Our desk customers keep asking for storage that goes with them when teams move, so I want a mobile drawer pedestal: a small cabinet on wheels with a shallow drawer for stationery and a deep one for A4 suspension files, both locked by one key. It has to match our beech desks and stand beside our other cabinets, so the body is 400 mm wide; the top and trim may stand out up to 10 mm a side. It must roll right under a desk with 650 mm of clear height and 600 mm of depth, handles and keys included. The files hang on rails 330 mm apart, their pockets are 318 mm wide, and they need 240 mm below the rail.

Each drawer should carry 20 kg and open at least 250 mm, and people will put up to 50 kg spread over the top. My main worry is tipping. With 20 kg in an open drawer, the other one empty and someone pressing down on its front with 50 N, it has to stay on its wheels, and users must not be able to tip it by pulling both drawers. A locked drawer should hold against a 200 N pull. I'd like it at 25 kg or less empty, so one person can get it out of the van. It lives in dry offices on level floors.

We'll make about 12,000 a year, at a middle price. We're a panel furniture plant. There is money for two new moulds at most, and the line has no time to adjust anything by hand.

**Design reasoning**

**What decides the design**

Three demands pull against each other: files in a 400 mm body, stability with a drawer out, and low mass. The worst tipping case is one full drawer open, the other empty, and the front castors swung rearward. Both drawers full and open would be worse still, so that state has to be made impossible.

**Fitting the files into 400 mm**

Two 18 mm sides leave 364 mm. Runners that need 12.5 mm a side, with 12 mm drawer walls, leave 364 − 25 − 24 = 315 mm, too narrow for a 318 mm pocket. A two-rail ball slide that takes 9.75 mm leaves 320.5 mm. I choose that slide, 400 mm long with 280 mm of travel. It is ordered at 35 kg a pair, because the file drawer weighs about 5.5 kg on top of its 20 kg.

A 500 mm slide would make the unit about 614 mm deep over the keys, beyond the desk. A 450 mm one would fit, but adds mass and puts the load further out, and 280 mm already clears the 250 mm asked.

The file rails are an extruded PVC cap on the drawer walls. Their fins stand 330 mm apart, with 245 mm from fin top to drawer floor. The fins pass 16 mm under the box drawer's front, which leaves room for the hooks.

The height adds up from the castors: 56 to the base, a 295 mm file front, a 150 mm box front, a fixed lock rail and a 25 mm top, with 2 mm gaps. That makes 590 mm.

**Keeping it on its wheels**

The front castors pivot 30 mm behind the carcass edge and trail 12 mm, so the tipping line lies at 42 mm. The load's centre in the open drawer is 92 mm ahead of the edge: 200 N × 0.134 m = 26.8 N m. I estimate that the unit's own weight, without ballast, holds about 29 N m with the file drawer out. The 2 N m left over, on a 0.34 m lever, is a push of 6 N. A resting hand would tip it.

A fifth castor could only hang from the file front's 18 mm thick lower edge, as the drawer's box runs above the base, and a 42 mm castor plate does not fit there. So I put a steel plate in the dead space behind the drawers: 340 × 150 × 15 mm, 6 kg, centred 375 mm behind the tipping line. It adds 6 × 9.81 × 0.375 = 22 N m. About 4 kg would just meet the 50 N; the rest is margin.

**One bar that locks and interlocks**

With both full drawers out, 53.6 N m overturns against about 43 N m holding, even with the plate. A lock in each front would need two lock operations and would not stop this. A central lock plus a separate interlock means two mechanisms. One vertical bar can do both jobs.

The bar is 16 × 3 mm steel, standing on the base in a channel of the left side. The two left slides cross the channel and keep it in. It carries a pin for each drawer, and each drawer carries a catch with a track for its pin.

- Bar down: either drawer may open. The open box drawer's track lets the bar rise only 1 mm, so the file drawer's ramp jams on its pin after about 10 mm.
- Bar up 5.5 mm: the open file drawer's 30° ramp has lifted it, and the upper pin stops the box drawer after 2 mm.
- Bar up 12 mm: the key has turned 90°, and both pins stand in front of the catches' noses.

The lock sits in the fixed rail, so its crank stays under the bar's bent arm. The crank ends 10° past top centre, where the bar's weight holds it against its stop. The bar falls back by its own weight, about 0.19 kg. Nothing on it is made to be set on the line.

For the 200 N pull, a load at the very tip of a pin gives 200 × 6 / 12.3 mm³ = 98 MPa in its 5 mm shank, modest for cold-headed steel. The handle's middle section sees about 110 MPa, roughly half of zinc's yield. The end wall of the catch's nose, 9 mm between its ribs, sees 200 × 9 / 8 / 6 mm³ = 38 MPa, against about 100 for the nylon.

**Boards and edges**

All boards are MDF with a beech decor. Particle board would save about 3 kg (22.2 kg × 100/750), but its coarse core suits neither the routed round edges nor the screws, bolts and dowels in 12 mm drawer walls. Top, rail and fronts are routed first, and beech foil is then pressed over faces and edges. The other visible cut edges get 1 mm ABS band, and black PVC covers the base's side edges and the tops of the file drawer's walls.

The panels are sawn, routed and edge-bored, with bores on the 32 mm system. The carcass sides have all their face work on the inner face. Drawer walls need both faces: the groove inside, cams and slide holes outside. Cam bores are 15.3 mm for a 15 mm cam, so that router scatter does not bind them.

**Moulds, metal and bought parts**

The two moulds go to the catch and the handle. Both drawers use the same catch; only the height of the pins differs. The catch is glass-filled nylon, the handle chromed die-cast zinc. Pins are cold headed and riveted into the bar, the bar is bent and drilled, and the counterweight is plasma cut, since only its drilled holes need to be accurate.

Slides, lock, castors, cams and screws are bought. Fully loaded, the unit weighs 121 kg (31 empty, 40 in the drawers, 50 on top). With the drawers shut, the rear pair carries (6.7 + 5.8 + 8.7) kg m / 0.395 m = 54 kg and the front pair 67 kg, or 34 kg a castor. With the file drawer open, the rear pair carries (5.2 − 2.7 + 2.9 + 8.7) kg m / 0.395 m = 36 kg, and the front castors take about 43 kg each. A 50 N push on its front makes that 47. Castors rated at 40 kg would be overloaded, so I take 50 kg ones of the same size.

On four free castors the unit would roll whenever someone leans on it, so the two front ones have a brake. Its lever stands 14 mm out of the hood and passes 27 mm under the file front. It reaches 54 mm from the pivot, which keeps it within the top's overhang. When the unit is pushed back into its place, the levers swing forward and stand 6 mm ahead of the file front, within reach of a foot.

**Order of assembly**

1. Band the sides, lay the bar with its pins in the left one, and screw on the cabinet rails.
2. Join both sides to the back and turn the cams.
3. Screw on the base with its castors, the braked pair in front, then bring the counterweight in from the front and screw it to the back.
4. Fit the lock rail, passing the crank pin under the bar's arm, then the top.
5. Build the drawers. Hang the file drawer, whose catch lifts its pin with a ramp at the rear end, then the box drawer.
6. Fit the keys, and try lock and interlock.

**Check against the brief**

- Size: met. The body is 400 mm wide and 414 over the top; height is 590 of the desk's 650, and depth, of its 600, is 504 over the handles and 514 over the hanging key, or 524 with the rear castors swung backwards.
- Files: met, with 2.5 mm to spare in width and 5 mm in height.
- Opening: met, 280 mm. The rear 96 mm of the drawer's inside stays behind the carcass edge.
- Drawer load: met by calculation. The slides carry 25.5 of 35 kg. The drawer bottom sees about 3.5 MPa of the 23 that thin MDF bears, taken as a simple strip across its width. Hung files press straight down through the rails' fins into the walls. The front cabinet screw of an open slide takes about 180 N; its hold in the board is still to be tested by repeated opening.
- Top load: met by calculation. Each front castor takes 34 kg with the drawers shut and up to 43 kg with both drawers full and one of them open, or 47 kg with the 50 N push as well, against a rating of 50. If both front castors are swung to one side, the worse-placed one takes 92 × 0.54 = 50 kg under that push, which leaves no margin: the supplier must confirm the castor's standing load.
- Tipping: met by calculation with the load spread evenly. It takes about 71 N on the file front, or 65 N on its handle. Under the 50 N push, the load's centre may lie at most 35 mm ahead of the drawer's middle, so 20 kg packed at the front would tip it. Paper files cannot do that: at 50 kg per metre of row (solid office paper, 5 g and 0.1 mm a sheet), the worst row, 322 mm long from the front, overturns with 16.1 × 9.81 × 0.161 = 25 N m, less than the even load's 26.8. To be confirmed on the first unit.
- Both drawers: blocked by the bar; to be tested with worn and dusty parts, since the bar has no return spring, and with a hard pull: the 30° ramp turns 200 N into up to 200 / tan 30° = 346 N of lift on the open box drawer's catch.
- Locked pull of 200 N: to be tested. Pin, nose and handle hold on paper, but the MDF channel and the catch screws need a trial. In the file drawer's locked state the pin meets the nose only about 1 mm above its corner, and the interlock blocks the box drawer with the same 1 mm, so these heights must be held.
- Mass: missed. Boards 22.2, plate 6 and hardware 2.8 make 31 kg against 25. I put stability first. So a question to the buyer: may the drawers, 5.5 and 2.9 kg, leave the van separately, with 22.6 kg left to lift?
- Beech match: to be checked against the desks.
- Two moulds: met, though the file rail's profile needs an extrusion die, and the pins need heading tools, as well.
- No adjustment: not shown yet. The scatter of bores, screw holes and slides between base, lock, pin and catch must be added up before release, and stay under the 1 mm above.
- Price: not costed; to be worked out for 12,000 a year before the moulds are ordered.

Other trade-offs: with its brakes off, the unit rolls if leaned on or left on a slope. The spare key hangs in front of the box drawer and must be lifted aside or removed; this stays open until the spare is supplied off the ring. Only 2.3 mm of board remains behind each drawer cam.

Still missing from the model below:
- The spare key supplied off the ring.
- Waiting for the buyer's answer: the lift from the van.

design.py (build123d, millimetres) builds the pieces and their assembly, and ends with product, the parts list, where each made piece names the folder of its shop programs.

FILE: design.py
"""Mobile two-drawer pedestal with a central lock. The carcass's front edge is y = 0."""
from math import cos, radians, sin, tan

from build123d import *


WIDTH, HEIGHT = 400, 590
TOP_D, BOARD = 480, 18
TOP_T, OVERHANG, TOP_R = 25, 7, 12
TOP_END_RISE = 9  # the ends of the top take only this much of the radius
BASE_Z, GUARD_T = 56, 3
BAND, BAND_HOLE = 1, 9  # edge band, and its holes over bolt and dowel
BACK_INSET, BOARD_PLAY = 12, 0.5  # the back stops short, so that top and base seat on the sides
DEPTH = TOP_D - OVERHANG - BOARD
INNER = WIDTH / 2 - BOARD
JOINT_X = INNER + BOARD / 2
SIDE_Z, TOP_Z = BASE_Z + BOARD, HEIGHT - TOP_T
SIDE_H = TOP_Z - SIDE_Z
HANDS = LEFT, RIGHT = -1, 1

# Fronts
RAIL_H, BOX_FRONT_H, FILE_FRONT_H, GAP, FRONT_R = 60, 150, 295, 2, 8
RAIL_Z = TOP_Z - RAIL_H
BOX_FRONT_Z = RAIL_Z - GAP - BOX_FRONT_H
FILE_FRONT_Z = BOX_FRONT_Z - GAP - FILE_FRONT_H

# Dowels, and cam fittings 15 with bolts 34, on the 32 mm system
GRID = 32
CAM_D, CAM_SET, CAM_TURN = 15, 34, 100
CAM_BORE = CAM_D + 0.3  # the router's scatter is added, so that every cam turns
CAM_H, WALL_CAM_H, CAM_PLAY = 13, 9.5, 0.2  # for boards of 18 and 12
BOLT_PILOT, BOLT_BORE, FACE_DEPTH, EDGE_DEPTH = 5, 8, 12, 20
DOWEL_D, WALL_DOWEL_D, DOWEL_L = 8, 6, 30
CAM_Y, DOWEL_Y = (3 * GRID, DEPTH - 3 * GRID), (GRID, DEPTH - GRID)
BACK_Y = DEPTH - BACK_INSET - BOARD / 2
BACK_CAM_Z, BACK_DOWEL_Z = (3 * GRID, SIDE_H - 3 * GRID), (GRID, SIDE_H - GRID)
RAIL_CAM_Z = 12
RAIL_DOWEL_Z = RAIL_CAM_Z + GRID

# Screws and their holes
SMALL_PILOT, SMALL_CLEAR, SMALL_HEAD = 2.5, 4, 7  # wood screw 3.5
PILOT, CLEAR, HEAD = 2.8, 4.5, 8  # wood screw 4
PILOT_DEPTH, LONG_PILOT_DEPTH, BASE_JOINT_IN = 15, 29, 80
BASE_DOWEL_Y, BASE_SCREW_Y = [(y, DEPTH - y) for y in (BASE_JOINT_IN, BASE_JOINT_IN + GRID)]

# Counterweight of 6 kg on the base, against the back: it balances one full, open drawer
WEIGHT_L, WEIGHT_H, WEIGHT_T, WEIGHT_R, WEIGHT_SCREWS = 340, 150, 15, 5, (240, 100)
WEIGHT_Y = BACK_Y - BOARD / 2

# Two-rail ball slide 35 x 400 for the 32 mm system; it takes a gap of 9.5 to 10
SLIDE_L, TRAVEL, SLIDE_GAP, SLIDE_H, CARRIER_H, SLIDE_T, SLIDE_SET_BACK = 400, 280, 9.75, 35, 26.6, 1.2, 2
SLIDE_HOLES, SLIDE_HOLE_D = (37, 197, 357), 4.3
BALL_D, BALL_Z, BALL_ROW = 4, 5.6, 100

# Drawer boxes; heights count from the box's lower edge
WALL, WALL_L, BOTTOM_T, BOX_H, FILE_H, BOX_Z, FILE_Z = 12, 400, 6, 100, 248, 370, 78
GROOVE_Z, GROOVE_W, GROOVE_DEPTH, BOTTOM_PLAY = 8, 6.5, 5.5, 0.5
WALL_BACK_INSET, WALL_SCREW_IN, WALL_PILOT_DEPTH = 6, 34, 9.5
BOX_CAM_Z, FILE_CAM_Z, BOX_SLIDE_Z, FILE_SLIDE_Z = (72,), (72, 216), 36, 120
OUTER = INNER - SLIDE_GAP
WALL_BACK_Y = WALL_L - WALL_BACK_INSET - BOARD / 2
BOTTOM_W = 2 * (OUTER - WALL + GROOVE_DEPTH - BOTTOM_PLAY)
BOTTOM_L = WALL_BACK_Y - BOARD / 2 + 2 * (GROOVE_DEPTH - BOTTOM_PLAY)
SLIDE_Z = (BOX_Z + BOX_SLIDE_Z, FILE_Z + FILE_SLIDE_Z)

# Rails for A4 suspension files: 330 apart and 245 over the drawer's floor
FILE_SPAN, FILE_DROP, FILE_RAIL_T, FILE_RAIL_LIP = 330, 245, 2, 6
FIN_X, FIN_H = OUTER - FILE_SPAN / 2, GROOVE_Z + BOTTOM_T + FILE_DROP - FILE_H

# Handles, with M4 holes at the standard 64 mm centres; the feet are fuller, to take the thread
BOX_HANDLE_Z, FILE_HANDLE_Z = BOX_FRONT_H - 38, FILE_FRONT_H - 63
HANDLE_CENTRES, HANDLE_THREAD, HANDLE_TAP_DEPTH, HANDLE_DRILL, HANDLE_DRILL_DEPTH = 64, 4, 8.5, 3.3, 10
# Sections of the bow: from the middle, inside, outside, height
BOW = [(0, 25, 31, 9.5), (10, 24, 30.5, 9), (20, 19.5, 27.5, 8), (26, 9, 24.5, 7.5), (32, -13, 20, 7), (38, -11, 12, 4.5), (44, -2.5, 1.5, 1)]
NICKS, NICK_PITCH, NICK_Z, NICK_R, NICK_DEPTH, NICK_SLANT = 15, 3, 3, 0.9, 0.4, 20

# Lock and keys
LOCK_X, LOCK_Z, ROSETTE_D, ROSETTE_T = 41 - WIDTH / 2, RAIL_Z + RAIL_H / 2, 24, 2.5
BARREL_D, LOCK_BORE, PLUG_D, CASE_L, FLANGE_T, LOCK_SCREWS = 18, 18.5, 13, 26, 2, 32
CRANK, CRANK_T, CRANK_PIN_D, CRANK_PIN_L, PAST_CENTRE, KEY_TURN = 16, 3, 5, 32, 10, 90
BLADE_L, BLADE_W, BLADE_T, KEY_IN, TANG_L = 27, 7.5, 2, 23, 12
KEY_HEAD = [(0, 6, 14), (7, 7, 22), (19, 5.5, 22), (28, 4, 15)]  # along the key, thickness, width
EYE_AT, EYE_L, EYE_W, RING_D, RING_WIRE, RING_T = 23, 11, 4, 20, 1.6, 2.4
RING_DROP = 13  # the ring's centre under the lock's axis
SPARE_DROP = 10  # the spare's eye under the ring's centre
KEY_Y = -(BOARD + ROSETTE_T + BLADE_L - KEY_IN)
CRANK_X, CRANK_Z = -CRANK * sin(radians(KEY_TURN - PAST_CENTRE)), CRANK * cos(radians(KEY_TURN - PAST_CENTRE))

# Lock bar. It stands on the base, and the slides keep it in its channel. It has three heights
#   down: either drawer may open, and the open box drawer holds it down, which blocks the file drawer
#   up by STEP: the open file drawer holds it there, which blocks the box drawer
#   up by LIFT: the key holds it there, which blocks both
BAR_Y, BAR_W, BAR_T, BAR_R, ARM_L, ARM_PLAY = 56, 16, 3, 3, 34, 1
CHANNEL_W, CHANNEL_DEPTH = 17, 3.5
BAR_X = -INNER - (CHANNEL_DEPTH - BAR_T) / 2
ARM_Z = LOCK_Z + CRANK_Z + CRANK_PIN_D / 2 + ARM_PLAY
STEP, LIFT = 5.5, CRANK * cos(radians(PAST_CENTRE)) - CRANK_Z - ARM_PLAY
PIN_D, PIN_L, PIN_R, SHANK_D, SHANK_HOLE = 7, 6, 0.5, 5, 5.1

# Catches: a track for the pin along each left drawer side, with a nose above its mouth and a ramp below
CATCH_L, CATCH_H, CATCH_T, CATCH_R, NOSE_H, TRACK_W, DRAFT = 300, 8.5, 3, 0.8, 15, 9, 1
RAMP_H, RAMP_ANGLE, CATCH_OVER_SLIDE, CATCH_PLAY, CATCH_SCREWS = 7.5, 30, 40, 2, (15, 105, 195, 285)
CATCH_Y, CATCH_SCREW_Z = BAR_Y + PIN_D / 2 + CATCH_PLAY, (TRACK_W + NOSE_H) / 2
CATCH_Z = [z + CATCH_OVER_SLIDE for z in SLIDE_Z]
PIN_Z = (CATCH_Z[0], CATCH_Z[1] - (TRACK_W - PIN_D) / 2 - STEP)

# Twin-wheel castors
CASTOR_X, WHEEL_D, CASTOR_W, WHEEL_W, WHEEL_DOME, HOOD_R, TRAIL = 152, 50, 42, 12, 2, 28, 12
HOOD_NOSE, HOOD_NOSE_R = (-15, 7), 20  # the bulge round the swivel pin, from the axle
CASTOR_IN, PLATE, PLATE_T, PLATE_HOLES, PIVOT_D, AXLE_D = 30, 42, 2, 32, 8, 6
CASTOR_Y = (CASTOR_IN, DEPTH - CASTOR_IN)
CASTOR_TURNS = (180, 180, 214, 180)
AXLE_Z = WHEEL_D / 2 - BASE_Z
BRAKE_L, BRAKE_W, BRAKE_T, BRAKE_OUT = 24, 16, 4, 14  # the front castors' brake lever, and how far it stands out of the hood

X, Y, Z = Vector(1, 0, 0), Vector(0, 1, 0), Vector(0, 0, 1)
MIN, MID, MAX = Align.MIN, Align.CENTER, Align.MAX


def seat(at, z_dir, x_dir=None):
    return Plane(at, x_dir=x_dir, z_dir=z_dir).location


def bore(points, axis, d, depth):
    with Locations(*[seat(p, axis) for p in points]):
        Hole(d / 2, depth)


def countersink(points, face, d, head):
    with Locations(*[seat(p, face) for p in points]):
        CounterSinkHole(d / 2, head / 2, counter_sink_angle=90)


def cam_bores(points, inward, face, board=BOARD, high=CAM_H):
    """The bolt's hole at each point of an edge, and the cam's bore that meets it from the face."""
    bore(points, inward, BOLT_BORE, CAM_SET)
    bore([Vector(p) + inward * CAM_SET + face * board / 2 for p in points], face, CAM_BORE, high + CAM_PLAY)


def grid(pitch_a, pitch_b):
    return [(a * pitch_a / 2, b * pitch_b / 2) for a in HANDS for b in HANDS]


def make_top():
    with BuildPart() as top:
        with BuildSketch(Plane.XZ.offset(BOARD + OVERHANG)):
            with Locations((0, TOP_T / 2)):
                RectangleRounded(WIDTH + 2 * OVERHANG, TOP_T + 2 * (TOP_R - TOP_END_RISE), TOP_R)
        extrude(amount=-TOP_D)
        with BuildSketch(Plane.YZ) as nose:
            with Locations((DEPTH, 0)):
                Rectangle(TOP_D, TOP_T, align=(MAX, MIN))
            fillet(nose.vertices().group_by(Axis.X)[0], TOP_R)
        extrude(amount=WIDTH, both=True, mode=Mode.INTERSECT)
        bore([(h * JOINT_X, y, 0) for h in HANDS for y in CAM_Y], Z, BOLT_PILOT, FACE_DEPTH)
        bore([(h * JOINT_X, y, 0) for h in HANDS for y in DOWEL_Y], Z, DOWEL_D, FACE_DEPTH)
    return top.part


def side_panel(hand):
    """The inner face is x = 0."""
    middle, face, rail = hand * BOARD / 2, -hand * X, RAIL_Z - SIDE_Z
    with BuildPart() as side:
        with Locations((middle, DEPTH / 2, 0)):
            Box(BOARD, DEPTH - 2 * BAND, SIDE_H, align=(MID, MID, MIN))
        cam_bores([(middle, y, SIDE_H) for y in CAM_Y], -Z, face)
        cam_bores([(middle, 0, rail + RAIL_CAM_Z)], Y, face)
        bore([(middle, y, SIDE_H) for y in DOWEL_Y] + [(middle, y, 0) for y in BASE_DOWEL_Y], Z, DOWEL_D, EDGE_DEPTH)
        bore([(middle, 0, rail + RAIL_DOWEL_Z)], Y, DOWEL_D, EDGE_DEPTH)
        bore([(middle, y, 0) for y in BASE_SCREW_Y], Z, PILOT, LONG_PILOT_DEPTH)
        bore([(0, BACK_Y, z) for z in BACK_CAM_Z], X, BOLT_PILOT, FACE_DEPTH)
        bore([(0, BACK_Y, z) for z in BACK_DOWEL_Z], X, DOWEL_D, FACE_DEPTH)
        bore([(0, y, z - SIDE_Z) for y in SLIDE_HOLES for z in SLIDE_Z], X, PILOT, PILOT_DEPTH)
        if hand == LEFT:  # the lock bar's channel
            with Locations((0, BAR_Y, 0)):
                Box(CHANNEL_DEPTH, CHANNEL_W, SIDE_H, align=(MAX, MID, MIN), mode=Mode.SUBTRACT)
    return side.part


def make_left_side():
    return side_panel(LEFT)


def make_right_side():
    return side_panel(RIGHT)


def weight_holes():
    return [(x, 0, WEIGHT_H / 2 + z) for x, z in grid(*WEIGHT_SCREWS)]


def make_back():
    with BuildPart() as back:
        with Locations((0, 0, BOARD_PLAY)):
            Box(2 * INNER, BOARD, SIDE_H - 2 * BOARD_PLAY, align=(MID, MID, MIN))
        for hand in HANDS:
            cam_bores([(hand * INNER, 0, z) for z in BACK_CAM_Z], -hand * X, -Y)
            bore([(hand * INNER, 0, z) for z in BACK_DOWEL_Z], X, DOWEL_D, EDGE_DEPTH)
        bore([Vector(p) - Y * BOARD / 2 for p in weight_holes()], Y, PILOT, PILOT_DEPTH)
    return back.part


def make_counterweight():
    with BuildPart() as weight:
        with BuildSketch(Plane.XZ):
            RectangleRounded(WEIGHT_L, WEIGHT_H, WEIGHT_R, align=(MID, MIN))
        extrude(amount=-WEIGHT_T)
        countersink(weight_holes(), -Y, CLEAR, HEAD)
    return weight.part


def castor_holes():
    return [(h * CASTOR_X + a, y + b) for h in HANDS for y in CASTOR_Y for a, b in grid(PLATE_HOLES, PLATE_HOLES)]


def make_base():
    with BuildPart() as base:
        with Locations((0, DEPTH / 2, 0)):
            Box(WIDTH, DEPTH - 2 * BAND, BOARD, align=(MID, MID, MIN))
        bore([(h * JOINT_X, y, BOARD) for h in HANDS for y in BASE_DOWEL_Y], Z, DOWEL_D, FACE_DEPTH)
        countersink([(h * JOINT_X, y, 0) for h in HANDS for y in BASE_SCREW_Y], -Z, CLEAR, HEAD)
        bore(castor_holes(), Z, PILOT, PILOT_DEPTH)
    return base.part


def make_front_side_band():
    with BuildPart() as band:
        Box(BOARD, BAND, SIDE_H, align=(MID, MIN, MIN))
        bore([(0, 0, RAIL_Z - SIDE_Z + z) for z in (RAIL_CAM_Z, RAIL_DOWEL_Z)], Y, BAND_HOLE, BAND)
    return band.part


def make_rear_side_band():
    with BuildPart() as band:
        Box(BOARD, BAND, SIDE_H, align=(MID, MIN, MIN))
    return band.part


def make_base_band():
    with BuildPart() as band:
        Box(WIDTH, BAND, BOARD, align=(MID, MIN, MIN))
    return band.part


def make_box_side_band():
    with BuildPart() as band:
        Box(WALL, WALL_L, BAND, align=(MID, MIN, MIN))
    return band.part


def make_drawer_back_band():
    with BuildPart() as band:
        Box(2 * (OUTER - WALL), BOARD, BAND, align=(MID, MID, MIN))
    return band.part


def make_edge_guard():
    with BuildPart() as guard:
        Box(GUARD_T, DEPTH, BOARD, align=(MID, MIN, MIN))
    return guard.part


def front_blank(height):
    """The section of all fronts, rounded at both upright edges; the back is y = 0."""
    with BuildPart() as blank:
        with BuildSketch() as section:
            Rectangle(WIDTH, BOARD, align=(MID, MAX))
            fillet(section.vertices().group_by(Axis.Y)[0], FRONT_R)
        extrude(amount=height)
    return blank.part


def make_lock_rail():
    with BuildPart() as rail:
        add(front_blank(RAIL_H - GAP))
        bore([(LOCK_X, 0, LOCK_Z - RAIL_Z)], Y, LOCK_BORE, BOARD)
        bore([(LOCK_X, 0, LOCK_Z - RAIL_Z + s * LOCK_SCREWS / 2) for s in HANDS], Y, SMALL_PILOT, PILOT_DEPTH)
        bore([(h * JOINT_X, 0, RAIL_CAM_Z) for h in HANDS], Y, BOLT_PILOT, FACE_DEPTH)
        bore([(h * JOINT_X, 0, RAIL_DOWEL_Z) for h in HANDS], Y, DOWEL_D, FACE_DEPTH)
    return rail.part


def drawer_front(height, handle_z, box_z, cams):
    joint = OUTER - WALL / 2
    with BuildPart() as front:
        add(front_blank(height))
        with BuildSketch(Plane.XZ):  # stopped groove for the bottom
            with Locations((0, box_z + GROOVE_Z + GROOVE_W / 2)):
                SlotCenterToCenter(BOTTOM_W + 2 * BOTTOM_PLAY, GROOVE_W)
        extrude(amount=GROOVE_DEPTH, mode=Mode.SUBTRACT)
        bore([(h * HANDLE_CENTRES / 2, 0, handle_z) for h in HANDS], Y, CLEAR, BOARD)
        bore([(h * joint, 0, box_z + z) for h in HANDS for z in cams], Y, BOLT_PILOT, FACE_DEPTH)
        bore([(h * joint, 0, box_z + z - GRID) for h in HANDS for z in cams], Y, WALL_DOWEL_D, FACE_DEPTH)
    return front.part


def make_box_front():
    return drawer_front(BOX_FRONT_H, BOX_HANDLE_Z, BOX_Z - BOX_FRONT_Z, BOX_CAM_Z)


def make_file_front():
    return drawer_front(FILE_FRONT_H, FILE_HANDLE_Z, FILE_Z - FILE_FRONT_Z, FILE_CAM_Z)


def wall_screws(height):
    return WALL_SCREW_IN, height - WALL_SCREW_IN


def drawer_side(hand, height, cams, slide):
    """The outer face is x = 0."""
    middle = -hand * WALL / 2
    with BuildPart() as side:
        with Locations((middle, 0, 0)):
            Box(WALL, WALL_L, height, align=(MID, MIN, MIN))
        with Locations((-hand * WALL, 0, GROOVE_Z)):
            Box(2 * GROOVE_DEPTH, WALL_L, GROOVE_W, align=(MID, MIN, MIN), mode=Mode.SUBTRACT)
        cam_bores([(middle, 0, z) for z in cams], Y, hand * X, WALL, WALL_CAM_H)
        bore([(middle, 0, z - GRID) for z in cams], Y, WALL_DOWEL_D, EDGE_DEPTH)
        countersink([(0, WALL_BACK_Y, z) for z in wall_screws(height)], hand * X, CLEAR, HEAD)
        bore([(0, y, slide) for y in SLIDE_HOLES], X, PILOT, WALL_PILOT_DEPTH)
        if hand == LEFT:
            bore([(0, CATCH_Y + y, slide + CATCH_OVER_SLIDE + CATCH_SCREW_Z) for y in CATCH_SCREWS], X, SMALL_PILOT, WALL_PILOT_DEPTH)
    return side.part


def make_box_left_side():
    return drawer_side(LEFT, BOX_H, BOX_CAM_Z, BOX_SLIDE_Z)


def make_box_right_side():
    return drawer_side(RIGHT, BOX_H, BOX_CAM_Z, BOX_SLIDE_Z)


def make_file_left_side():
    return drawer_side(LEFT, FILE_H, FILE_CAM_Z, FILE_SLIDE_Z)


def make_file_right_side():
    return drawer_side(RIGHT, FILE_H, FILE_CAM_Z, FILE_SLIDE_Z)


def drawer_back(height):
    half = OUTER - WALL
    with BuildPart() as back:
        Box(2 * half, BOARD, height, align=(MID, MID, MIN))
        with Locations((0, -BOARD / 2, GROOVE_Z)):
            Box(2 * half, GROOVE_DEPTH, GROOVE_W, align=(MID, MIN, MIN), mode=Mode.SUBTRACT)
        bore([(h * half, 0, z) for h in HANDS for z in wall_screws(height)], X, PILOT, LONG_PILOT_DEPTH)
    return back.part


def make_box_back():
    return drawer_back(BOX_H)


def make_file_back():
    return drawer_back(FILE_H)


def make_drawer_bottom():
    with BuildPart() as bottom:
        Box(BOTTOM_W, BOTTOM_L, BOTTOM_T, align=(MID, MIN, MIN))
    return bottom.part


def file_rail_outline():
    """A cap on the drawer side's top edge, with a lip down its outer face x = 0 and a fin for the files' hooks."""
    t, fin = FILE_RAIL_T, FIN_X - FILE_RAIL_T / 2
    return [(0, 0), (WALL, 0), (WALL, t), (fin + t, t), (fin + t, FIN_H), (fin, FIN_H), (fin, t), (-t, t), (-t, -FILE_RAIL_LIP), (0, -FILE_RAIL_LIP)]


def make_file_rail():
    with BuildPart() as rail:
        with BuildSketch(Plane.XZ) as section:
            Polygon(*file_rail_outline(), align=None)
            fillet(section.vertices().filter_by_position(Axis.Y, FILE_RAIL_T, FIN_H), 0.5)
        extrude(amount=WALL_L / 2, both=True)
    return rail.part


def handle_casting():
    """A bow with pointed ends and two rows of slanted nicks; it seats on y = 0."""
    with BuildPart() as handle:
        for x, inside, outside, high in [(-x, *rest) for x, *rest in BOW[:0:-1]] + BOW:
            with BuildSketch(Plane.YZ.offset(x)):
                with Locations((-(inside + outside) / 2, 0)):
                    Ellipse((outside - inside) / 2, high / 2)
        bow = loft()
        split(bisect_by=Plane.XZ)
        rays = [Axis((NICK_PITCH * (k - NICKS // 2), -WIDTH, s * NICK_Z), Y) for k in range(NICKS) for s in HANDS]
        spots = [bow.find_intersection_points(ray)[0] for ray in rays]
        with Locations(*[seat(p + n * (NICK_R - NICK_DEPTH), n, Z.cross(n)) * Rot(Z=-NICK_SLANT) for p, n in spots]):
            Cylinder(NICK_R, 2 * NICK_PITCH, rotation=(90, 0, 0), mode=Mode.SUBTRACT)
    return handle.part


def make_handle():
    with BuildPart() as handle:
        add(handle_casting())
        feet = [(h * HANDLE_CENTRES / 2, 0, 0) for h in HANDS]
        bore(feet, Y, HANDLE_DRILL, HANDLE_DRILL_DEPTH)
        bore(feet, Y, HANDLE_THREAD, HANDLE_TAP_DEPTH)
    return handle.part

def make_lock_bar():
    """Its face is x = 0; the arm at its top lies over the lock's crank pin."""
    with BuildPart() as bar:
        with BuildSketch(Plane.XZ) as section:
            with Locations((-BAR_T, 0)):
                Rectangle(BAR_T + ARM_L, ARM_Z - SIDE_Z + BAR_T, align=MIN)
            Rectangle(ARM_L, ARM_Z - SIDE_Z, align=MIN, mode=Mode.SUBTRACT)
            fillet(section.vertices().sort_by_distance((0, ARM_Z - SIDE_Z))[0], BAR_R)
            fillet(section.vertices().sort_by_distance((-BAR_T, ARM_Z - SIDE_Z + BAR_T))[0], BAR_R + BAR_T)
        extrude(amount=BAR_W / 2, both=True)
        with Locations(*[seat((-BAR_T, 0, z - SIDE_Z), -X) for z in PIN_Z]):
            CounterSinkHole(SHANK_HOLE / 2, PIN_D / 2, BAR_T, 90)
    return bar.part


def pin_blank(shank):
    with BuildPart() as pin:
        Cylinder(PIN_D / 2, PIN_L, align=(MID, MID, MIN))
        fillet(pin.edges().sort_by(Axis.Z)[-1], PIN_R)
        Cylinder(SHANK_D / 2, shank, align=(MID, MID, MAX))
    return pin.part


def make_locking_pin():
    """A shoulder rivet, set flush in the bar's countersink."""
    with BuildPart() as pin:
        add(pin_blank(BAR_T))
        with Locations((0, 0, -BAR_T)):
            Cone(PIN_D / 2, SHANK_D / 2, (PIN_D - SHANK_D) / 2, align=(MID, MID, MIN))
    return pin.part

def make_catch():
    """The nose is x = 0 and the track's middle y = 0; the rear ramp lifts the pin when the drawer is hung."""
    roof, run, skin = TRACK_W / 2, RAMP_H / tan(radians(RAMP_ANGLE)), CATCH_T / cos(radians(RAMP_ANGLE))
    heel, toe = run + CATCH_T * tan(radians(RAMP_ANGLE / 2)), -roof - RAMP_H
    with BuildPart() as catch:
        with BuildSketch():  # web
            Polygon((0, roof + NOSE_H), (-CATCH_L, roof + NOSE_H), (-CATCH_L, toe - skin), (heel - CATCH_L, -roof - CATCH_T), (-heel, -roof - CATCH_T), (0, toe - skin), align=None)
        extrude(amount=CATCH_H, taper=DRAFT)
        with BuildSketch(Plane.XY.offset(CATCH_T)):  # track, and the trough for the screws
            Polygon((run, roof), (-run - CATCH_L, roof), (-run - CATCH_L, toe - RAMP_H), (run - CATCH_L, -roof), (-run, -roof), (run, toe - RAMP_H), align=None)
            with Locations((-CATCH_L / 2, CATCH_SCREW_Z)):
                RectangleRounded(CATCH_L - 2 * CATCH_T, NOSE_H - 2 * CATCH_T, CATCH_T)
        extrude(amount=CATCH_H, taper=-DRAFT, mode=Mode.SUBTRACT)
        floors = catch.edges().filter_by_position(Axis.Z, CATCH_T - 0.01, CATCH_T + 0.01)
        fillet(floors.filter_by_position(Axis.X, 1 - CATCH_L, -1), CATCH_R)
        countersink([(-x, CATCH_SCREW_Z, CATCH_T) for x in CATCH_SCREWS], Z, SMALL_CLEAR, SMALL_HEAD)
    return catch.part


# Bought parts. Threads, flutes, the ring's split, the lock's wafers and stops, the slides' cages, end stops and hold-in detents
# and the castors' races and brake shoes are left out


def turned(*outline):
    with BuildPart() as part:
        with BuildSketch(Plane.XZ):
            with BuildLine():
                Polyline((0, outline[0][1]), *outline, (0, outline[-1][1]), close=True)
            make_face()
        revolve(axis=Axis.Z)
    return part.part


def make_wood_screw(d, length):
    with BuildPart() as screw:
        add(turned((d, 0), (d / 2, -d / 2), (d / 2, 1.2 * d - length), (0.15, -length)))
        with PolarLocations(0, 2, angular_range=180):
            Box(d, 0.8, d * 0.8, mode=Mode.SUBTRACT)
    return screw.part


def make_handle_screw():
    return turned((2.5, 3.1), (4, 1.4), (4, 0), (2, 0), (2, -24.5), (1.5, -25))


def make_slide_screw(length):
    with BuildPart() as screw:
        add(turned((3, 1.8), (4, 0.8), (4, 0), (2, 0), (2, 3 - length), (0.15, -length)))
        with Locations((0, 0, 1.8)), PolarLocations(0, 2, angular_range=180):
            Box(4, 0.8, 3, mode=Mode.SUBTRACT)
    return screw.part


def make_dowel(d):
    r, low = d / 2 - 0.03, 1 - FACE_DEPTH
    return turned((r - 1, low), (r, low + 1), (r, low + DOWEL_L - 1), (r - 1, low + DOWEL_L))


def make_cam_bolt():
    return turned((2.15, -11), (3.1, -9), (3.1, 0), (3.75, 0), (3.75, 1.5), (3, 1.5), (3, 24.9), (2, 25.9), (2, 29.9), (3.4, 30.4), (3.4, 31.6), (2.6, 32.4))


def make_cam(board, high):
    axis = board / 2
    with BuildPart() as cam:
        Cylinder(CAM_D / 2, high, align=(MID, MID, MAX))
        with Locations((1.1, 0, 3.7 - axis)):  # off-centre track that draws the bolt's head in
            Cylinder(5, high, align=(MID, MID, MAX), mode=Mode.SUBTRACT)
        with BuildSketch(Plane.XZ):  # slot for the bolt's neck
            with Locations((CAM_D * 0.45, -axis)):
                Rectangle(CAM_D / 2, 4.6)
        revolve(axis=Axis.Z, revolution_arc=200, mode=Mode.SUBTRACT)
        with Locations((0, 0, 3.7 - axis)):  # mouth
            Box(CAM_D, 7.4, high, align=(MIN, MID, MAX), mode=Mode.SUBTRACT)
        with PolarLocations(0, 2, angular_range=180):
            Box(7.5, 1.3, 3, mode=Mode.SUBTRACT)
    return cam.part


def slide_rail(height, web, lips, length):
    """A channel from its web's back to its lips, grooved for the balls. The cabinet's side is z = 0, and the drawer opens to +x."""
    with BuildPart() as rail:
        with BuildSketch(Plane.YZ.offset(-SLIDE_SET_BACK)) as section:
            with Locations((0, (web + lips) / 2)):
                Rectangle(height, abs(lips - web))
            fillet(section.vertices().filter_by_position(Axis.Y, web, web), SLIDE_T)
            with Locations((0, lips)):
                Rectangle(height - 2 * SLIDE_T, 2 * (abs(lips - web) - SLIDE_T), mode=Mode.SUBTRACT)
            with Locations(*ball_rows()):
                Circle(BALL_D / 2 + (0.05 if web else -0.05), mode=Mode.SUBTRACT)
        extrude(amount=-length)
        bore([(-x, 0, web) for x in SLIDE_HOLES], Z, SLIDE_HOLE_D, SLIDE_T)
    return rail.part


def ball_rows():
    return [(s * (SLIDE_H + CARRIER_H - 2 * SLIDE_T) / 4, BALL_Z) for s in HANDS]


def make_cabinet_rail():
    with BuildPart() as rail:
        add(slide_rail(SLIDE_H, 0, SLIDE_GAP - 1, SLIDE_L))
        with BuildSketch(Plane.YZ.offset(-SLIDE_SET_BACK - BALL_D)):
            with Locations(*ball_rows()):
                Circle(BALL_D / 2)
        extrude(amount=-BALL_ROW)
        with Locations((-SLIDE_SET_BACK - SLIDE_L, 0, 0)):  # the tab that carries the hold-in detent
            Box(SLIDE_T, SLIDE_H / 3, SLIDE_GAP - 2, align=(MIN, MID, MIN))
    return rail.part


def make_drawer_rail():
    return slide_rail(CARRIER_H, SLIDE_GAP, 3, SLIDE_L - 3)


def make_lock_housing():
    """The flange seats on the rail's back at z = 0; the barrel points to +z."""
    with BuildPart() as housing:
        with BuildSketch():
            SlotOverall(LOCK_SCREWS + 11, BARREL_D + 4, rotation=90)
        extrude(amount=-FLANGE_T)
        add(turned((BARREL_D / 2, -CASE_L), (BARREL_D / 2, BOARD + ROSETTE_T)))
        Hole(PLUG_D / 2 + 0.05)
        countersink([(0, s * LOCK_SCREWS / 2, -FLANGE_T) for s in HANDS], -Z, SMALL_CLEAR, SMALL_HEAD)
    return housing.part


def make_lock_plug():
    with BuildPart() as plug:
        with BuildSketch(Plane.XY.offset(-CASE_L - 0.2)):
            Circle(BARREL_D / 2 - 1)
            SlotCenterPoint((CRANK_X / 2, CRANK_Z / 2), (CRANK_X, CRANK_Z), CRANK_PIN_D + 4)
        extrude(amount=-CRANK_T)
        with Locations((CRANK_X, CRANK_Z, -CASE_L - CRANK_T)):
            Cylinder(CRANK_PIN_D / 2, CRANK_PIN_L, align=(MID, MID, MAX))
        with Locations((0, 0, BOARD + ROSETTE_T)):
            Cylinder(PLUG_D / 2, BOARD + ROSETTE_T + CASE_L + 1, align=(MID, MID, MAX))
            Box(BLADE_T + 0.2, BLADE_W + 0.2, 2 * KEY_IN, mode=Mode.SUBTRACT)
    return plug.part


def make_rosette():
    with BuildPart() as rosette:
        Cylinder(ROSETTE_D / 2, ROSETTE_T, align=(MID, MID, MIN))
        fillet(rosette.edges().sort_by(Axis.Z)[-1], 2)
        Hole(BARREL_D / 2 - 0.02)  # a push fit, as it comes with the lock
    return rosette.part


def make_key_blade():
    with BuildPart() as blade:
        with BuildSketch(Plane.YZ) as outline:
            with Locations((0, TANG_L)):
                Rectangle(BLADE_W, BLADE_L + TANG_L, align=(MID, MAX))
                Rectangle(2 * BLADE_W, TANG_L / 2, align=(MID, MAX))  # the head is moulded round this
            chamfer(outline.vertices().group_by(Axis.Y)[0], 2.5)
            with Locations(*[(BLADE_W / 2 + 0.4, 6 + 3 * k - BLADE_L) for k in range(5)]):  # cuts for five wafers
                RegularPolygon(1.5, 4, mode=Mode.SUBTRACT)
        extrude(amount=BLADE_T / 2, both=True)
    return blade.part


def make_key_head():
    with BuildPart() as head:
        for z, thick, wide in KEY_HEAD:
            with BuildSketch(Plane.XY.offset(z)):
                RectangleRounded(thick, wide, 1.5)
        loft(ruled=True)
        add(make_key_blade(), mode=Mode.SUBTRACT)
        with BuildSketch(Plane.YZ):
            with Locations((0, EYE_AT)):
                SlotOverall(EYE_L, EYE_W)
        extrude(amount=EYE_L, both=True, mode=Mode.SUBTRACT)
    return head.part


def make_key_ring():
    with BuildPart() as ring:
        with BuildSketch(Plane.XZ):
            with Locations(((RING_D - RING_WIRE) / 2, 0)):
                RectangleRounded(RING_WIRE, RING_T, 0.7)
        revolve(axis=Axis.Z)
    return ring.part


def make_castor_plate():
    with BuildPart() as plate:
        with BuildSketch():
            RectangleRounded(PLATE, PLATE, 4)
        extrude(amount=-PLATE_T)
        add(turned((PIVOT_D, 0), (PIVOT_D, -3), (PIVOT_D / 2, -3), (PIVOT_D / 2, -23)))
        with Locations(Plane(origin=(0, 0, -PLATE_T), z_dir=-Z)), GridLocations(PLATE_HOLES, PLATE_HOLES, 2, 2):
            CounterSinkHole(2.5, HEAD / 2, counter_sink_angle=90)
    return plate.part


def make_castor_hood():
    """The wheels trail toward +x."""
    between = CASTOR_W - 2 * WHEEL_W
    with BuildPart() as hood:
        with BuildSketch(Plane.XZ):
            with Locations((TRAIL, AXLE_Z - 5)):
                Rectangle(3 * HOOD_R, 2 * HOOD_R, rotation=8, align=(MID, MIN))
            with Locations((TRAIL, AXLE_Z)):
                Circle(HOOD_R, mode=Mode.INTERSECT)
        extrude(amount=CASTOR_W / 2 - 1, both=True)
        with BuildSketch(Plane.XZ):
            with Locations((TRAIL + HOOD_NOSE[0], AXLE_Z + HOOD_NOSE[1])):
                Circle(HOOD_NOSE_R)
        extrude(amount=between / 2 - 1, both=True)
        with Locations((0, 0, -3)):  # the boss that turns on the pin
            Cylinder(PIVOT_D - 0.5, 24, align=(MID, MID, MAX))
        with Locations(*[seat((TRAIL, s * (between / 2 - 0.2), AXLE_Z), s * Y) for s in HANDS]):
            Cylinder(WHEEL_D / 2 + 1, WHEEL_W, align=(MID, MID, MIN), mode=Mode.SUBTRACT)
            Cylinder(AXLE_D / 2, WHEEL_W - 3, align=(MID, MID, MIN))
        Hole(PIVOT_D / 2 + 0.1, 23.2)
    return hood.part


def make_braked_hood():
    """The front castors' hood; the brake's lever comes out between the wheels."""
    with BuildPart() as hood:
        add(make_castor_hood())
        with BuildSketch(Plane.XY.offset(AXLE_Z)):
            with Locations((TRAIL + HOOD_R + BRAKE_OUT, 0)):
                RectangleRounded(BRAKE_L, BRAKE_W, 4, align=(MAX, MID))
        extrude(amount=BRAKE_T)
    return hood.part


def make_castor_wheel():
    with BuildPart() as wheel:
        with BuildSketch(Plane.XZ) as section:
            with BuildLine():
                Polyline((0, WHEEL_W + WHEEL_DOME), (0, 0), (WHEEL_D / 2, 0), (WHEEL_D / 2, WHEEL_W))
                TangentArc((0, WHEEL_W + WHEEL_DOME), (WHEEL_D / 2, WHEEL_W), tangent=(1, 0))
            make_face()
            fillet(section.vertices().group_by(Axis.X)[-1], 1.5)
        revolve(axis=Axis.Z)
        Hole(AXLE_D / 2 + 0.1, WHEEL_W - 3)
    return wheel.part


def cam_at(joint, board):
    """A joint's z runs along the bolt, and its x out of the face that shows the cam."""
    return joint * Pos(board / 2, 0, CAM_SET) * Rot(Y=90) * Rot(Z=-CAM_TURN)


if __name__ == "__main__":
    DRAWERS = [(BOX_Z, BOX_H, BOX_CAM_Z), (FILE_Z, FILE_H, FILE_CAM_Z)]

    def carcass_joints(back, rail, top):
        return [
            *[seat((h * INNER, BACK_Y, SIDE_Z + z), -h * X, -Y) for h in HANDS for z in back],
            *[seat((h * JOINT_X, 0, RAIL_Z + rail), Y, -h * X) for h in HANDS],
            *[seat((h * JOINT_X, y, TOP_Z), -Z, -h * X) for h in HANDS for y in top],
        ]

    joints = carcass_joints(BACK_CAM_Z, RAIL_CAM_Z, CAM_Y)
    dowels = carcass_joints(BACK_DOWEL_Z, RAIL_DOWEL_Z, DOWEL_Y) + [Pos(h * JOINT_X, y, SIDE_Z) for h in HANDS for y in BASE_DOWEL_Y]
    wall_joints = [seat((h * (OUTER - WALL / 2), 0, z + c), Y, h * X) for z, _, cams in DRAWERS for h in HANDS for c in cams]
    cams, wall_cams = [cam_at(j, BOARD) for j in joints], [cam_at(j, WALL) for j in wall_joints]
    handles = [Pos(0, -BOARD, z) for z in (BOX_FRONT_Z + BOX_HANDLE_Z, FILE_FRONT_Z + FILE_HANDLE_Z)]
    slides = [seat((h * INNER, 0, z), -h * X, -Y) for h in HANDS for z in SLIDE_Z]
    pins = [seat((BAR_X, BAR_Y, z), X, Y) for z in PIN_Z]
    catches = [seat((-OUTER, CATCH_Y, z), -X, -Y) for z in CATCH_Z]
    weight = Pos(0, WEIGHT_Y - WEIGHT_T, SIDE_Z)
    lock = seat((LOCK_X, 0, LOCK_Z), -Y, X)
    ring = lock * Pos(0, -RING_DROP, EYE_AT - KEY_Y)
    keys = [lock * Pos(Z=-KEY_Y), Pos(ring.position - Z * (SPARE_DROP + EYE_AT))]
    plates = [Pos(h * CASTOR_X, y, BASE_Z) for h in HANDS for y in CASTOR_Y]
    hoods = [p * Rot(Z=turn) for p, turn in zip(plates, CASTOR_TURNS)]
    wheels = [p * seat((TRAIL, s * (CASTOR_W / 2 - WHEEL_W), AXLE_Z), s * Y) for p in hoods for s in HANDS]
    long_screw = make_wood_screw(4, 40)

    def at(places, piece):
        return [place * piece for place in places]

    assembly = Compound(children=[
        Pos(-INNER, 0, SIDE_Z) * make_left_side(),  # Left side
        Pos(INNER, 0, SIDE_Z) * make_right_side(),  # Right side
        Pos(0, BACK_Y, SIDE_Z) * make_back(),  # Back
        weight * make_counterweight(),  # Counterweight
        Pos(Z=BASE_Z) * make_base(),  # Base
        Pos(Z=TOP_Z) * make_top(),  # Top
        Pos(Z=RAIL_Z) * make_lock_rail(),  # Lock rail
        Pos(Z=BOX_FRONT_Z) * make_box_front(),  # Box front
        Pos(Z=FILE_FRONT_Z) * make_file_front(),  # File front
        Pos(-OUTER, 0, BOX_Z) * make_box_left_side(),  # Box left side
        Pos(OUTER, 0, BOX_Z) * make_box_right_side(),  # Box right side
        Pos(-OUTER, 0, FILE_Z) * make_file_left_side(),  # File left side
        Pos(OUTER, 0, FILE_Z) * make_file_right_side(),  # File right side
        Pos(0, WALL_BACK_Y, BOX_Z) * make_box_back(),  # Box back
        Pos(0, WALL_BACK_Y, FILE_Z) * make_file_back(),  # File back
        *at([Pos(0, BOTTOM_PLAY - GROOVE_DEPTH, z + GROOVE_Z) for z in (BOX_Z, FILE_Z)], make_drawer_bottom()),  # Drawer bottom
        *at([seat((h * OUTER, WALL_L / 2, FILE_Z + FILE_H), Z, -h * X) for h in HANDS], make_file_rail()),  # File rail
        *at([Pos(h * JOINT_X, 0, SIDE_Z) for h in HANDS], make_front_side_band()),  # Front side band
        *at([Pos(h * JOINT_X, DEPTH - BAND, SIDE_Z) for h in HANDS], make_rear_side_band()),  # Rear side band
        *at([Pos(0, y, BASE_Z) for y in (0, DEPTH - BAND)], make_base_band()),  # Base band
        *at([Pos(h * (OUTER - WALL / 2), 0, BOX_Z + BOX_H) for h in HANDS], make_box_side_band()),  # Box side band
        *at([Pos(0, WALL_BACK_Y, z + high) for z, high, _ in DRAWERS], make_drawer_back_band()),  # Drawer back band
        *at([Pos(h * (WIDTH + GUARD_T) / 2, 0, BASE_Z) for h in HANDS], make_edge_guard()),  # Edge guard
        *at(handles, make_handle()),  # Handle
        Pos(BAR_X, BAR_Y, SIDE_Z) * make_lock_bar(),  # Lock bar
        *at(pins, make_locking_pin()),  # Locking pin
        *at(catches, make_catch()),  # Catch
        lock * make_lock_housing(),  # Lock housing
        lock * make_lock_plug(),  # Lock plug
        lock * Pos(Z=BOARD) * make_rosette(),  # Rosette
        *at(keys, make_key_blade()),  # Key blade
        *at(keys, make_key_head()),  # Key head
        ring * make_key_ring(),  # Key ring
        *at(slides, make_cabinet_rail()),  # Cabinet rail
        *at(slides, make_drawer_rail()),  # Drawer rail
        *at(plates, make_castor_plate()),  # Castor plate
        *at(hoods[1::2], make_castor_hood()),  # Castor hood
        *at(hoods[::2], make_braked_hood()),  # Braked hood
        *at(wheels, make_castor_wheel()),  # Castor wheel
        *at(cams, make_cam(BOARD, CAM_H)),  # Cam
        *at(wall_cams, make_cam(WALL, WALL_CAM_H)),  # Drawer cam
        *at(joints + wall_joints, make_cam_bolt()),  # Cam bolt
        *at(dowels, make_dowel(DOWEL_D)),  # Dowel
        *at([Pos(Z=-GRID) * j for j in wall_joints], make_dowel(WALL_DOWEL_D)),  # Drawer dowel
        *at([p * Pos(-x, 0, SLIDE_T) for p in slides for x in SLIDE_HOLES], make_slide_screw(16)),  # Cabinet rail screw
        *at([p * seat((-x, 0, SLIDE_GAP - SLIDE_T), -Z) for p in slides for x in SLIDE_HOLES], make_slide_screw(10)),  # Drawer rail screw
        *at([p * Pos(-x, CATCH_SCREW_Z, CATCH_T) for p in catches for x in CATCH_SCREWS], make_wood_screw(3.5, 12)),  # Catch screw
        *at([seat((LOCK_X, FLANGE_T, LOCK_Z + s * LOCK_SCREWS / 2), Y) for s in HANDS], make_wood_screw(3.5, 16)),  # Lock screw
        *at([weight * seat(p, -Y) for p in weight_holes()], make_wood_screw(4, 30)),  # Counterweight screw
        *at([seat((x, y, BASE_Z - PLATE_T), -Z) for x, y in castor_holes()], make_wood_screw(4, 16)),  # Castor screw
        *at([seat((h * JOINT_X, y, BASE_Z), -Z) for h in HANDS for y in BASE_SCREW_Y], long_screw),  # Base screw
        *at([seat((h * OUTER, WALL_BACK_Y, z + s), h * X) for z, high, _ in DRAWERS for h in HANDS for s in wall_screws(high)], long_screw),  # Drawer screw
        *at([p * seat((h * HANDLE_CENTRES / 2, BOARD, 0), Y) for p in handles for h in HANDS], make_handle_screw()),  # Handle screw
    ])

    def some(name, first=1, last=None):
        return [f"{name}-{k}" for k in range(first, (last or first) + 1)]

    def batch(name, k, count):
        return some(name, k * count + 1, (k + 1) * count)

    def put(copies, way=Z, travel=50):
        return {"put": copies, "from": list(way), "travel": travel}

    def group(name, steps, way=Z, travel=50):
        return [{"group": name, "steps": steps}, put([f"@{name}"], way, travel)]

    def axis_of(place):
        return {"at": list(place.position), "axis": list(place.z_axis.direction)}

    def lock_cams(name, places, first, last, onward=()):
        return [{"put": some(name, k), "turn": axis_of(p) | {"angle": CAM_TURN}, "path": [list(p.z_axis.direction * 80), *onward]} for k, p in enumerate(places[first - 1:last], first)]

    def side_steps(k, name):
        inward = -HANDS[k] * X
        lock_bar = group("bar", [put(some("Lock bar")), put(some("Locking pin", 1, 2), X)], X)
        return [
            put(some(f"{name} side")), put(some("Front side band", k + 1), -Y), put(some("Rear side band", k + 1), Y), *(lock_bar if k == 0 else []),
            put(batch("Cabinet rail", k, 2), inward), put(batch("Cabinet rail screw", k, 6) + batch("Cam bolt", k, 2) + batch("Dowel", k, 2), inward),
        ]

    def drawer_steps(k, name, first, last, cap):
        front = [put(some(f"{name} front")), put(some("Cam bolt", 10 + first, 10 + last), Y), put(some("Handle", k + 1), -Y), put(batch("Handle screw", k, 2), Y)]
        return [
            put(some(f"{name} back")), put(some("Drawer back band", k + 1)), put(some(f"{name} left side"), -X), put(some(f"{name} right side"), X), put(some(cap, 1, 2)),
            put(batch("Drawer screw", 2 * k, 2), -X), put(batch("Drawer screw", 2 * k + 1, 2), X),
            put(some("Drawer bottom", k + 1), -Y, WALL_L), put(some("Drawer dowel", first, last), -Y),
            *group(f"{name} face", front, -Y), *lock_cams("Drawer cam", wall_cams, first, last),
            *[put(copies, way) for n, way in ((k, -X), (k + 2, X)) for copies in (some("Drawer rail", n + 1), batch("Drawer rail screw", n, 3))],
            put(some("Catch", k + 1), -X), put(batch("Catch screw", k, 4), -X),
        ]

    def drawer_body(k, name, first, last, cap):
        return [*[f"{name} {p}-1" for p in ("front", "left side", "right side", "back")], *[f"{p}-{k + 1}" for p in ("Drawer bottom", "Drawer back band", "Handle", "Catch")], *some(cap, 1, 2),
                *some("Cam bolt", 10 + first, 10 + last), *some("Drawer cam", first, last), *some("Drawer dowel", first, last),
                *[c for n in (k, k + 2) for c in some("Drawer rail", n + 1) + batch("Drawer rail screw", n, 3)],
                *batch("Drawer screw", k, 4), *batch("Catch screw", k, 4), *batch("Handle screw", k, 2)]

    def made(name, material, finish):
        return {name: {"folder": name.lower().replace(" ", "_"), "material": material, "finish": finish}}

    def unit(name, material, finish, grams):
        return {"bought": name, "material": material, "finish": finish, "grams": grams}

    def wood_thread(d, pitch, length):
        return {"threads": [{"male": True, "d": d, "pitch": -pitch, "from": [0, 0, 0], "to": [0, 0, -length]}]}

    BOX, FILE = (0, "Box", 1, 2, "Box side band"), (1, "File", 3, 6, "File rail")
    BAR = some("Lock bar") + some("Locking pin", 1, 2)
    SIDES, DECOR = ("Left", "Right"), "#b8743a beech"
    LOCK, CASTOR = "central drawer lock 18 x 20, crank pin, 90 degrees, rosette, 2 keys", "twin-wheel castor 50, plate 42 x 42, height 56, 50 kg, front pair with brake"
    HOODS = [f"{name}-{k}" for k in (1, 2) for name in ("Braked hood", "Castor hood")]  # in the order of their places
    SLIDE = "two-rail ball slide 35 x 400, opens 280, end stop with release lever, hold-in detent 4 N, 35 kg a pair"
    KEYS_ASIDE = -80  # the spare key hangs in the box drawer's way

    pieces = {}
    for name in ("Left side", "Right side", "Back", "Base", "Top", "Lock rail", "Drawer bottom", *[f"{d} {p}" for d in ("Box", "File") for p in ("front", "left side", "right side", "back")]):
        pieces |= made(name, "MDF", DECOR)

    for name in ("Front side band", "Rear side band", "Base band", "Box side band", "Drawer back band"):  # bands run off a roll and are trimmed on the board, not cut beforehand
        pieces |= made(name, "ABS", DECOR)
    pieces |= made("Edge guard", "PVC", "black plastic") | made("File rail", "PVC", "black plastic") | made("Handle", "zinc", "chrome")
    pieces |= made("Counterweight", "mild steel S235", "black paint") | made("Lock bar", "mild steel S235", "zinc steel")
    pieces |= made("Locking pin", "cold-heading steel C10C", "zinc steel") | made("Catch", "PA6-GF30", "black plastic")
    pieces["Locking pin"]["set"] = True

    product = {
        "name": "Mobile two-drawer pedestal with central lock",
        "yearly": 12000,
        "pieces": pieces | {
            "Cabinet rail": unit(SLIDE, "zinc steel", "zinc steel", 190),
            "Drawer rail": unit(SLIDE, "zinc steel", "zinc steel", 130),
            "Lock housing": unit(LOCK, "zinc", "chrome", 45),
            "Lock plug": unit(LOCK, "zinc", "chrome", 45),
            "Rosette": unit(LOCK, "brass", "chrome", 3),
            "Key blade": unit(LOCK, "brass", "nickel", 4),
            "Key head": unit(LOCK, "PP", "black plastic", 3),
            "Key ring": unit("key ring 20, wire 1.6", "spring steel", "nickel", 1.6),
            "Castor plate": unit(CASTOR, "zinc steel", "zinc steel", 40),
            "Castor hood": unit(CASTOR, "PA6", "black plastic", 28),
            "Braked hood": unit(CASTOR, "PA6", "black plastic", 32),
            "Castor wheel": unit(CASTOR, "PA6", "black plastic", 17),
            "Cam": unit("cabinet cam fitting 15 x 13, board 18, for bolt 24 or 34, zinc", "zinc", "zinc", 7.9),
            "Drawer cam": unit("cabinet cam fitting 15 x 9.5, board 12, for bolt 24 or 34, zinc", "zinc", "zinc", 5.5),
            "Cam bolt": unit("cam connector bolt 34, wood thread, 5 mm hole, for 15 mm cam", "zinc steel", "zinc steel", 8.7) | wood_thread(6.2, 2.2, 11),
            "Dowel": unit("beech dowel 8 x 30", "beech", "beech", 1),
            "Drawer dowel": unit("beech dowel 6 x 30", "beech", "beech", 0.6),
            "Cabinet rail screw": unit("flat pan-head chipboard screw 4 x 16", "zinc steel", "zinc steel", 1.6) | wood_thread(4, 1.8, 16),
            "Drawer rail screw": unit("flat pan-head chipboard screw 4 x 10", "zinc steel", "zinc steel", 1.2) | wood_thread(4, 1.8, 10),
            "Catch screw": {"bought": "WOOD 3.5x12"},
            "Lock screw": {"bought": "WOOD 3.5x16"},
            "Counterweight screw": {"bought": "WOOD 4x30"},
            "Castor screw": {"bought": "WOOD 4x16"},
            "Base screw": {"bought": "WOOD 4x40"},
            "Drawer screw": {"bought": "WOOD 4x40"},
            "Handle screw": {"bought": "ISO7045 M4x25"},
        },
        "bodies": {
            "carcass": some("Left side"),
            "box": drawer_body(*BOX),
            "file": drawer_body(*FILE),
            "bar": BAR,
            "plug": some("Lock plug"),
            "key": ["Key blade-1", "Key head-1", "Key ring-1"],
            "spare": ["Key blade-2", "Key head-2"],
            **{c.lower(): [c] for c in HOODS + some("Castor wheel", 1, 8)},
        },
        "joins": [
            *[[f"{band} side band-{k + 1}", f"{s} side-1", "glue"] for band in ("Front", "Rear") for k, s in enumerate(SIDES)],
            *[[c, "Base-1", "glue"] for c in some("Base band", 1, 2) + some("Edge guard", 1, 2)],
            *[[f"{cap}-{k + 1}", f"{d} {s.lower()} side-1", "glue"] for _, d, *_, cap in (BOX, FILE) for k, s in enumerate(SIDES)],
            *[[f"Drawer back band-{k + 1}", f"{d} back-1", "glue"] for k, d, *_ in (BOX, FILE)],
            *[[c, "Lock bar-1", "stake"] for c in some("Locking pin", 1, 2)],
            *[[f"Dowel-{k + 1}", f"{p}-1", "glue"] for k, pair in enumerate(
                [(f"{s} side", other) for other, n in (("Back", 2), ("Lock rail", 1), ("Top", 2), ("Base", 2)) for s in SIDES for _ in range(n)]) for p in pair],
            *[[f"Drawer dowel-{k + 1}", f"{p}-1", "glue"] for k, pair in enumerate(
                [(f"{d} {s.lower()} side", f"{d} front") for d, n in (("Box", 1), ("File", 2)) for s in SIDES for _ in range(n)]) for p in pair],
            ["Rosette-1", "Lock housing-1", "press"],
            ["Key ring-1", "Key head-1", "linked"],
        ],
        "joints": [
            # Each slide has its own stop at full travel, and a detent that holds the drawer shut
            {"name": "box", "type": "slide", "on": "carcass", "moves": "box", "at": [SLIDE_GAP / 2 - INNER, BALL_ROW, SLIDE_Z[0]], "axis": [0, -1, 0], "range": [0, TRAVEL],
             "holds_by": ["Drawer rail-1", "Cabinet rail-1"], "after": {"spare": KEYS_ASIDE}},
            {"name": "file", "type": "slide", "on": "carcass", "moves": "file", "at": [SLIDE_GAP / 2 - INNER, BALL_ROW, SLIDE_Z[1]], "axis": [0, -1, 0], "range": [0, TRAVEL],
             "holds_by": ["Drawer rail-2", "Cabinet rail-2"]},
            {"name": "lock", "type": "hinge", "on": "carcass", "moves": "plug", "at": list(lock.position), "axis": [0, 1, 0], "range": [0, KEY_TURN]},
            {"name": "bar", "type": "slide", "on": "carcass", "moves": "bar", "at": [BAR_X - BAR_T / 2, BAR_Y, (SIDE_Z + ARM_Z) / 2], "axis": [0, 0, 1], "range": [0, LIFT + 0.5], "holds_by": "load"},
            {"name": "key", "type": "slide", "on": "plug", "moves": "key", **axis_of(lock), "range": [0, KEY_IN], "comes_out": True},
            # The spare key swings every way on its ring, and stays aside only while a hand holds it
            {"name": "spare", "type": "hinge", "on": "key", "moves": "spare", **axis_of(ring), "range": [-90, 90], "slack": True},
            *[{"name": c.lower(), "type": "hinge", "on": on, "moves": c.lower(), **axis_of(p)} for c, p, on in zip(
                HOODS + some("Castor wheel", 1, 8), hoods + wheels, 4 * ["carcass"] + [HOODS[k // 2].lower() for k in range(8)])],
        ],
        "stops": [*[{"joint": d.lower(), "at": 0, "between": [f"{d} front-1", "Front side band-1"]} for d in ("Box", "File")], {"joint": "bar", "at": 0, "between": ["Lock bar-1", "Base-1"]}],
        "followers": [{"joint": "bar", "between": pair, "pushed": True} for pair in (["Lock bar-1", "Lock plug-1"], ["Locking pin-2", "Catch-2"])],
        "rolls": {"along": [1, 0, 0], "wheels": [[c.lower(), c] for c in some("Castor wheel", 1, 8)]},
        "order": [
            *side_steps(0, "Left"), put(some("Back"), X), *group("right", side_steps(1, "Right"), X), *lock_cams("Cam", cams, 1, 4),
            put(some("Dowel", 11, 14), -Z),
            *group("base", [
                put(some("Base")), put(some("Base band"), -Y), put(some("Base band", 2), Y), put(some("Edge guard"), -X), put(some("Edge guard", 2), X),
                # A castor comes in one piece, and is swivelled to bare each screw in turn
                put(some("Castor plate", 1, 4), -Z), put(some("Castor screw", 1, 16), -Z),
                *[put([HOODS[k]] + batch("Castor wheel", k, 2), -Z) for k in range(4)]], -Z),
            put(some("Base screw", 1, 4), -Z), put(some("Counterweight"), -Y, DEPTH), put(some("Counterweight screw", 1, 4), -Y), put(some("Dowel", 5, 6), -Y),
            *group("rail", [
                put(some("Lock rail")), put(some("Lock housing") + some("Lock plug"), Y),
                put(some("Lock screw", 1, 2) + some("Cam bolt", 5, 6), Y), put(some("Rosette"), -Y)], -Y, 80),
            *lock_cams("Cam", cams, 5, 6), put(some("Dowel", 7, 10)),
            *group("top", [put(some("Top")), put(some("Cam bolt", 7, 10), -Z)]), *lock_cams("Cam", cams, 7, 10, [[0, 0, -100], [0, -DEPTH, 0]]),
            {"group": "File", "steps": drawer_steps(*FILE)}, put(["@File"], -Y, DEPTH) | {"aside": {c: [0, 0, STEP + 0.5] for c in BAR}},  # the catch's rear ramp lifts the bar
            *group("Box", drawer_steps(*BOX), -Y, DEPTH),
            # The lock holds the first key while the spare is offered up and the split ring is wound through both eyes
            put(["Key blade-1", "Key head-1"], -Y), put(["Key blade-2", "Key head-2"], -Y), {"put": ["Key ring-1"], "in_place": "threaded"},
        ],
        "show": [
            {"move": {"spare": KEYS_ASIDE}, "seconds": 0.3},
            {"move": {"box": TRAVEL}, "seconds": 1},
            {"move": {"box": 0}, "seconds": 0.8},
            {"move": {"file": TRAVEL, "spare": 0}, "seconds": 1},
            {"move": {"file": 0}, "seconds": 0.8},
            {"move": {"lock": KEY_TURN, "spare": KEY_TURN}, "seconds": 0.9},
            {"move": {HOODS[2].lower(): CASTOR_TURNS[0] - CASTOR_TURNS[2]}, "seconds": 0.3},
            {"move": {"roll": 100}, "seconds": 1},
        ],
        "carries": [{"on": some("Drawer bottom"), "newtons": 200}, {"on": some("Drawer bottom", 2), "newtons": 200}, {"on": some("Top"), "newtons": 500}],
        "spec": {
            "size": [WIDTH + 2 * OVERHANG, None, HEIGHT],
            "work": [{"drive": "lock", "by": "finger", "out": "bar", "travel": 12}],
            "loads": [{"on": c, "newtons": 200, "way": list(way), "at": list(p.position)} for c, way, p in (  # a pull on a locked drawer
                ("Handle-1", -Y, handles[0] * Pos(Y=-BOW[0][1])), ("Locking pin-1", -Y, pins[0] * Pos(Z=PIN_L - 2)), ("Catch-1", Y, catches[0] * Pos(0, LIFT, CATCH_H - 2)))],
        },
    }
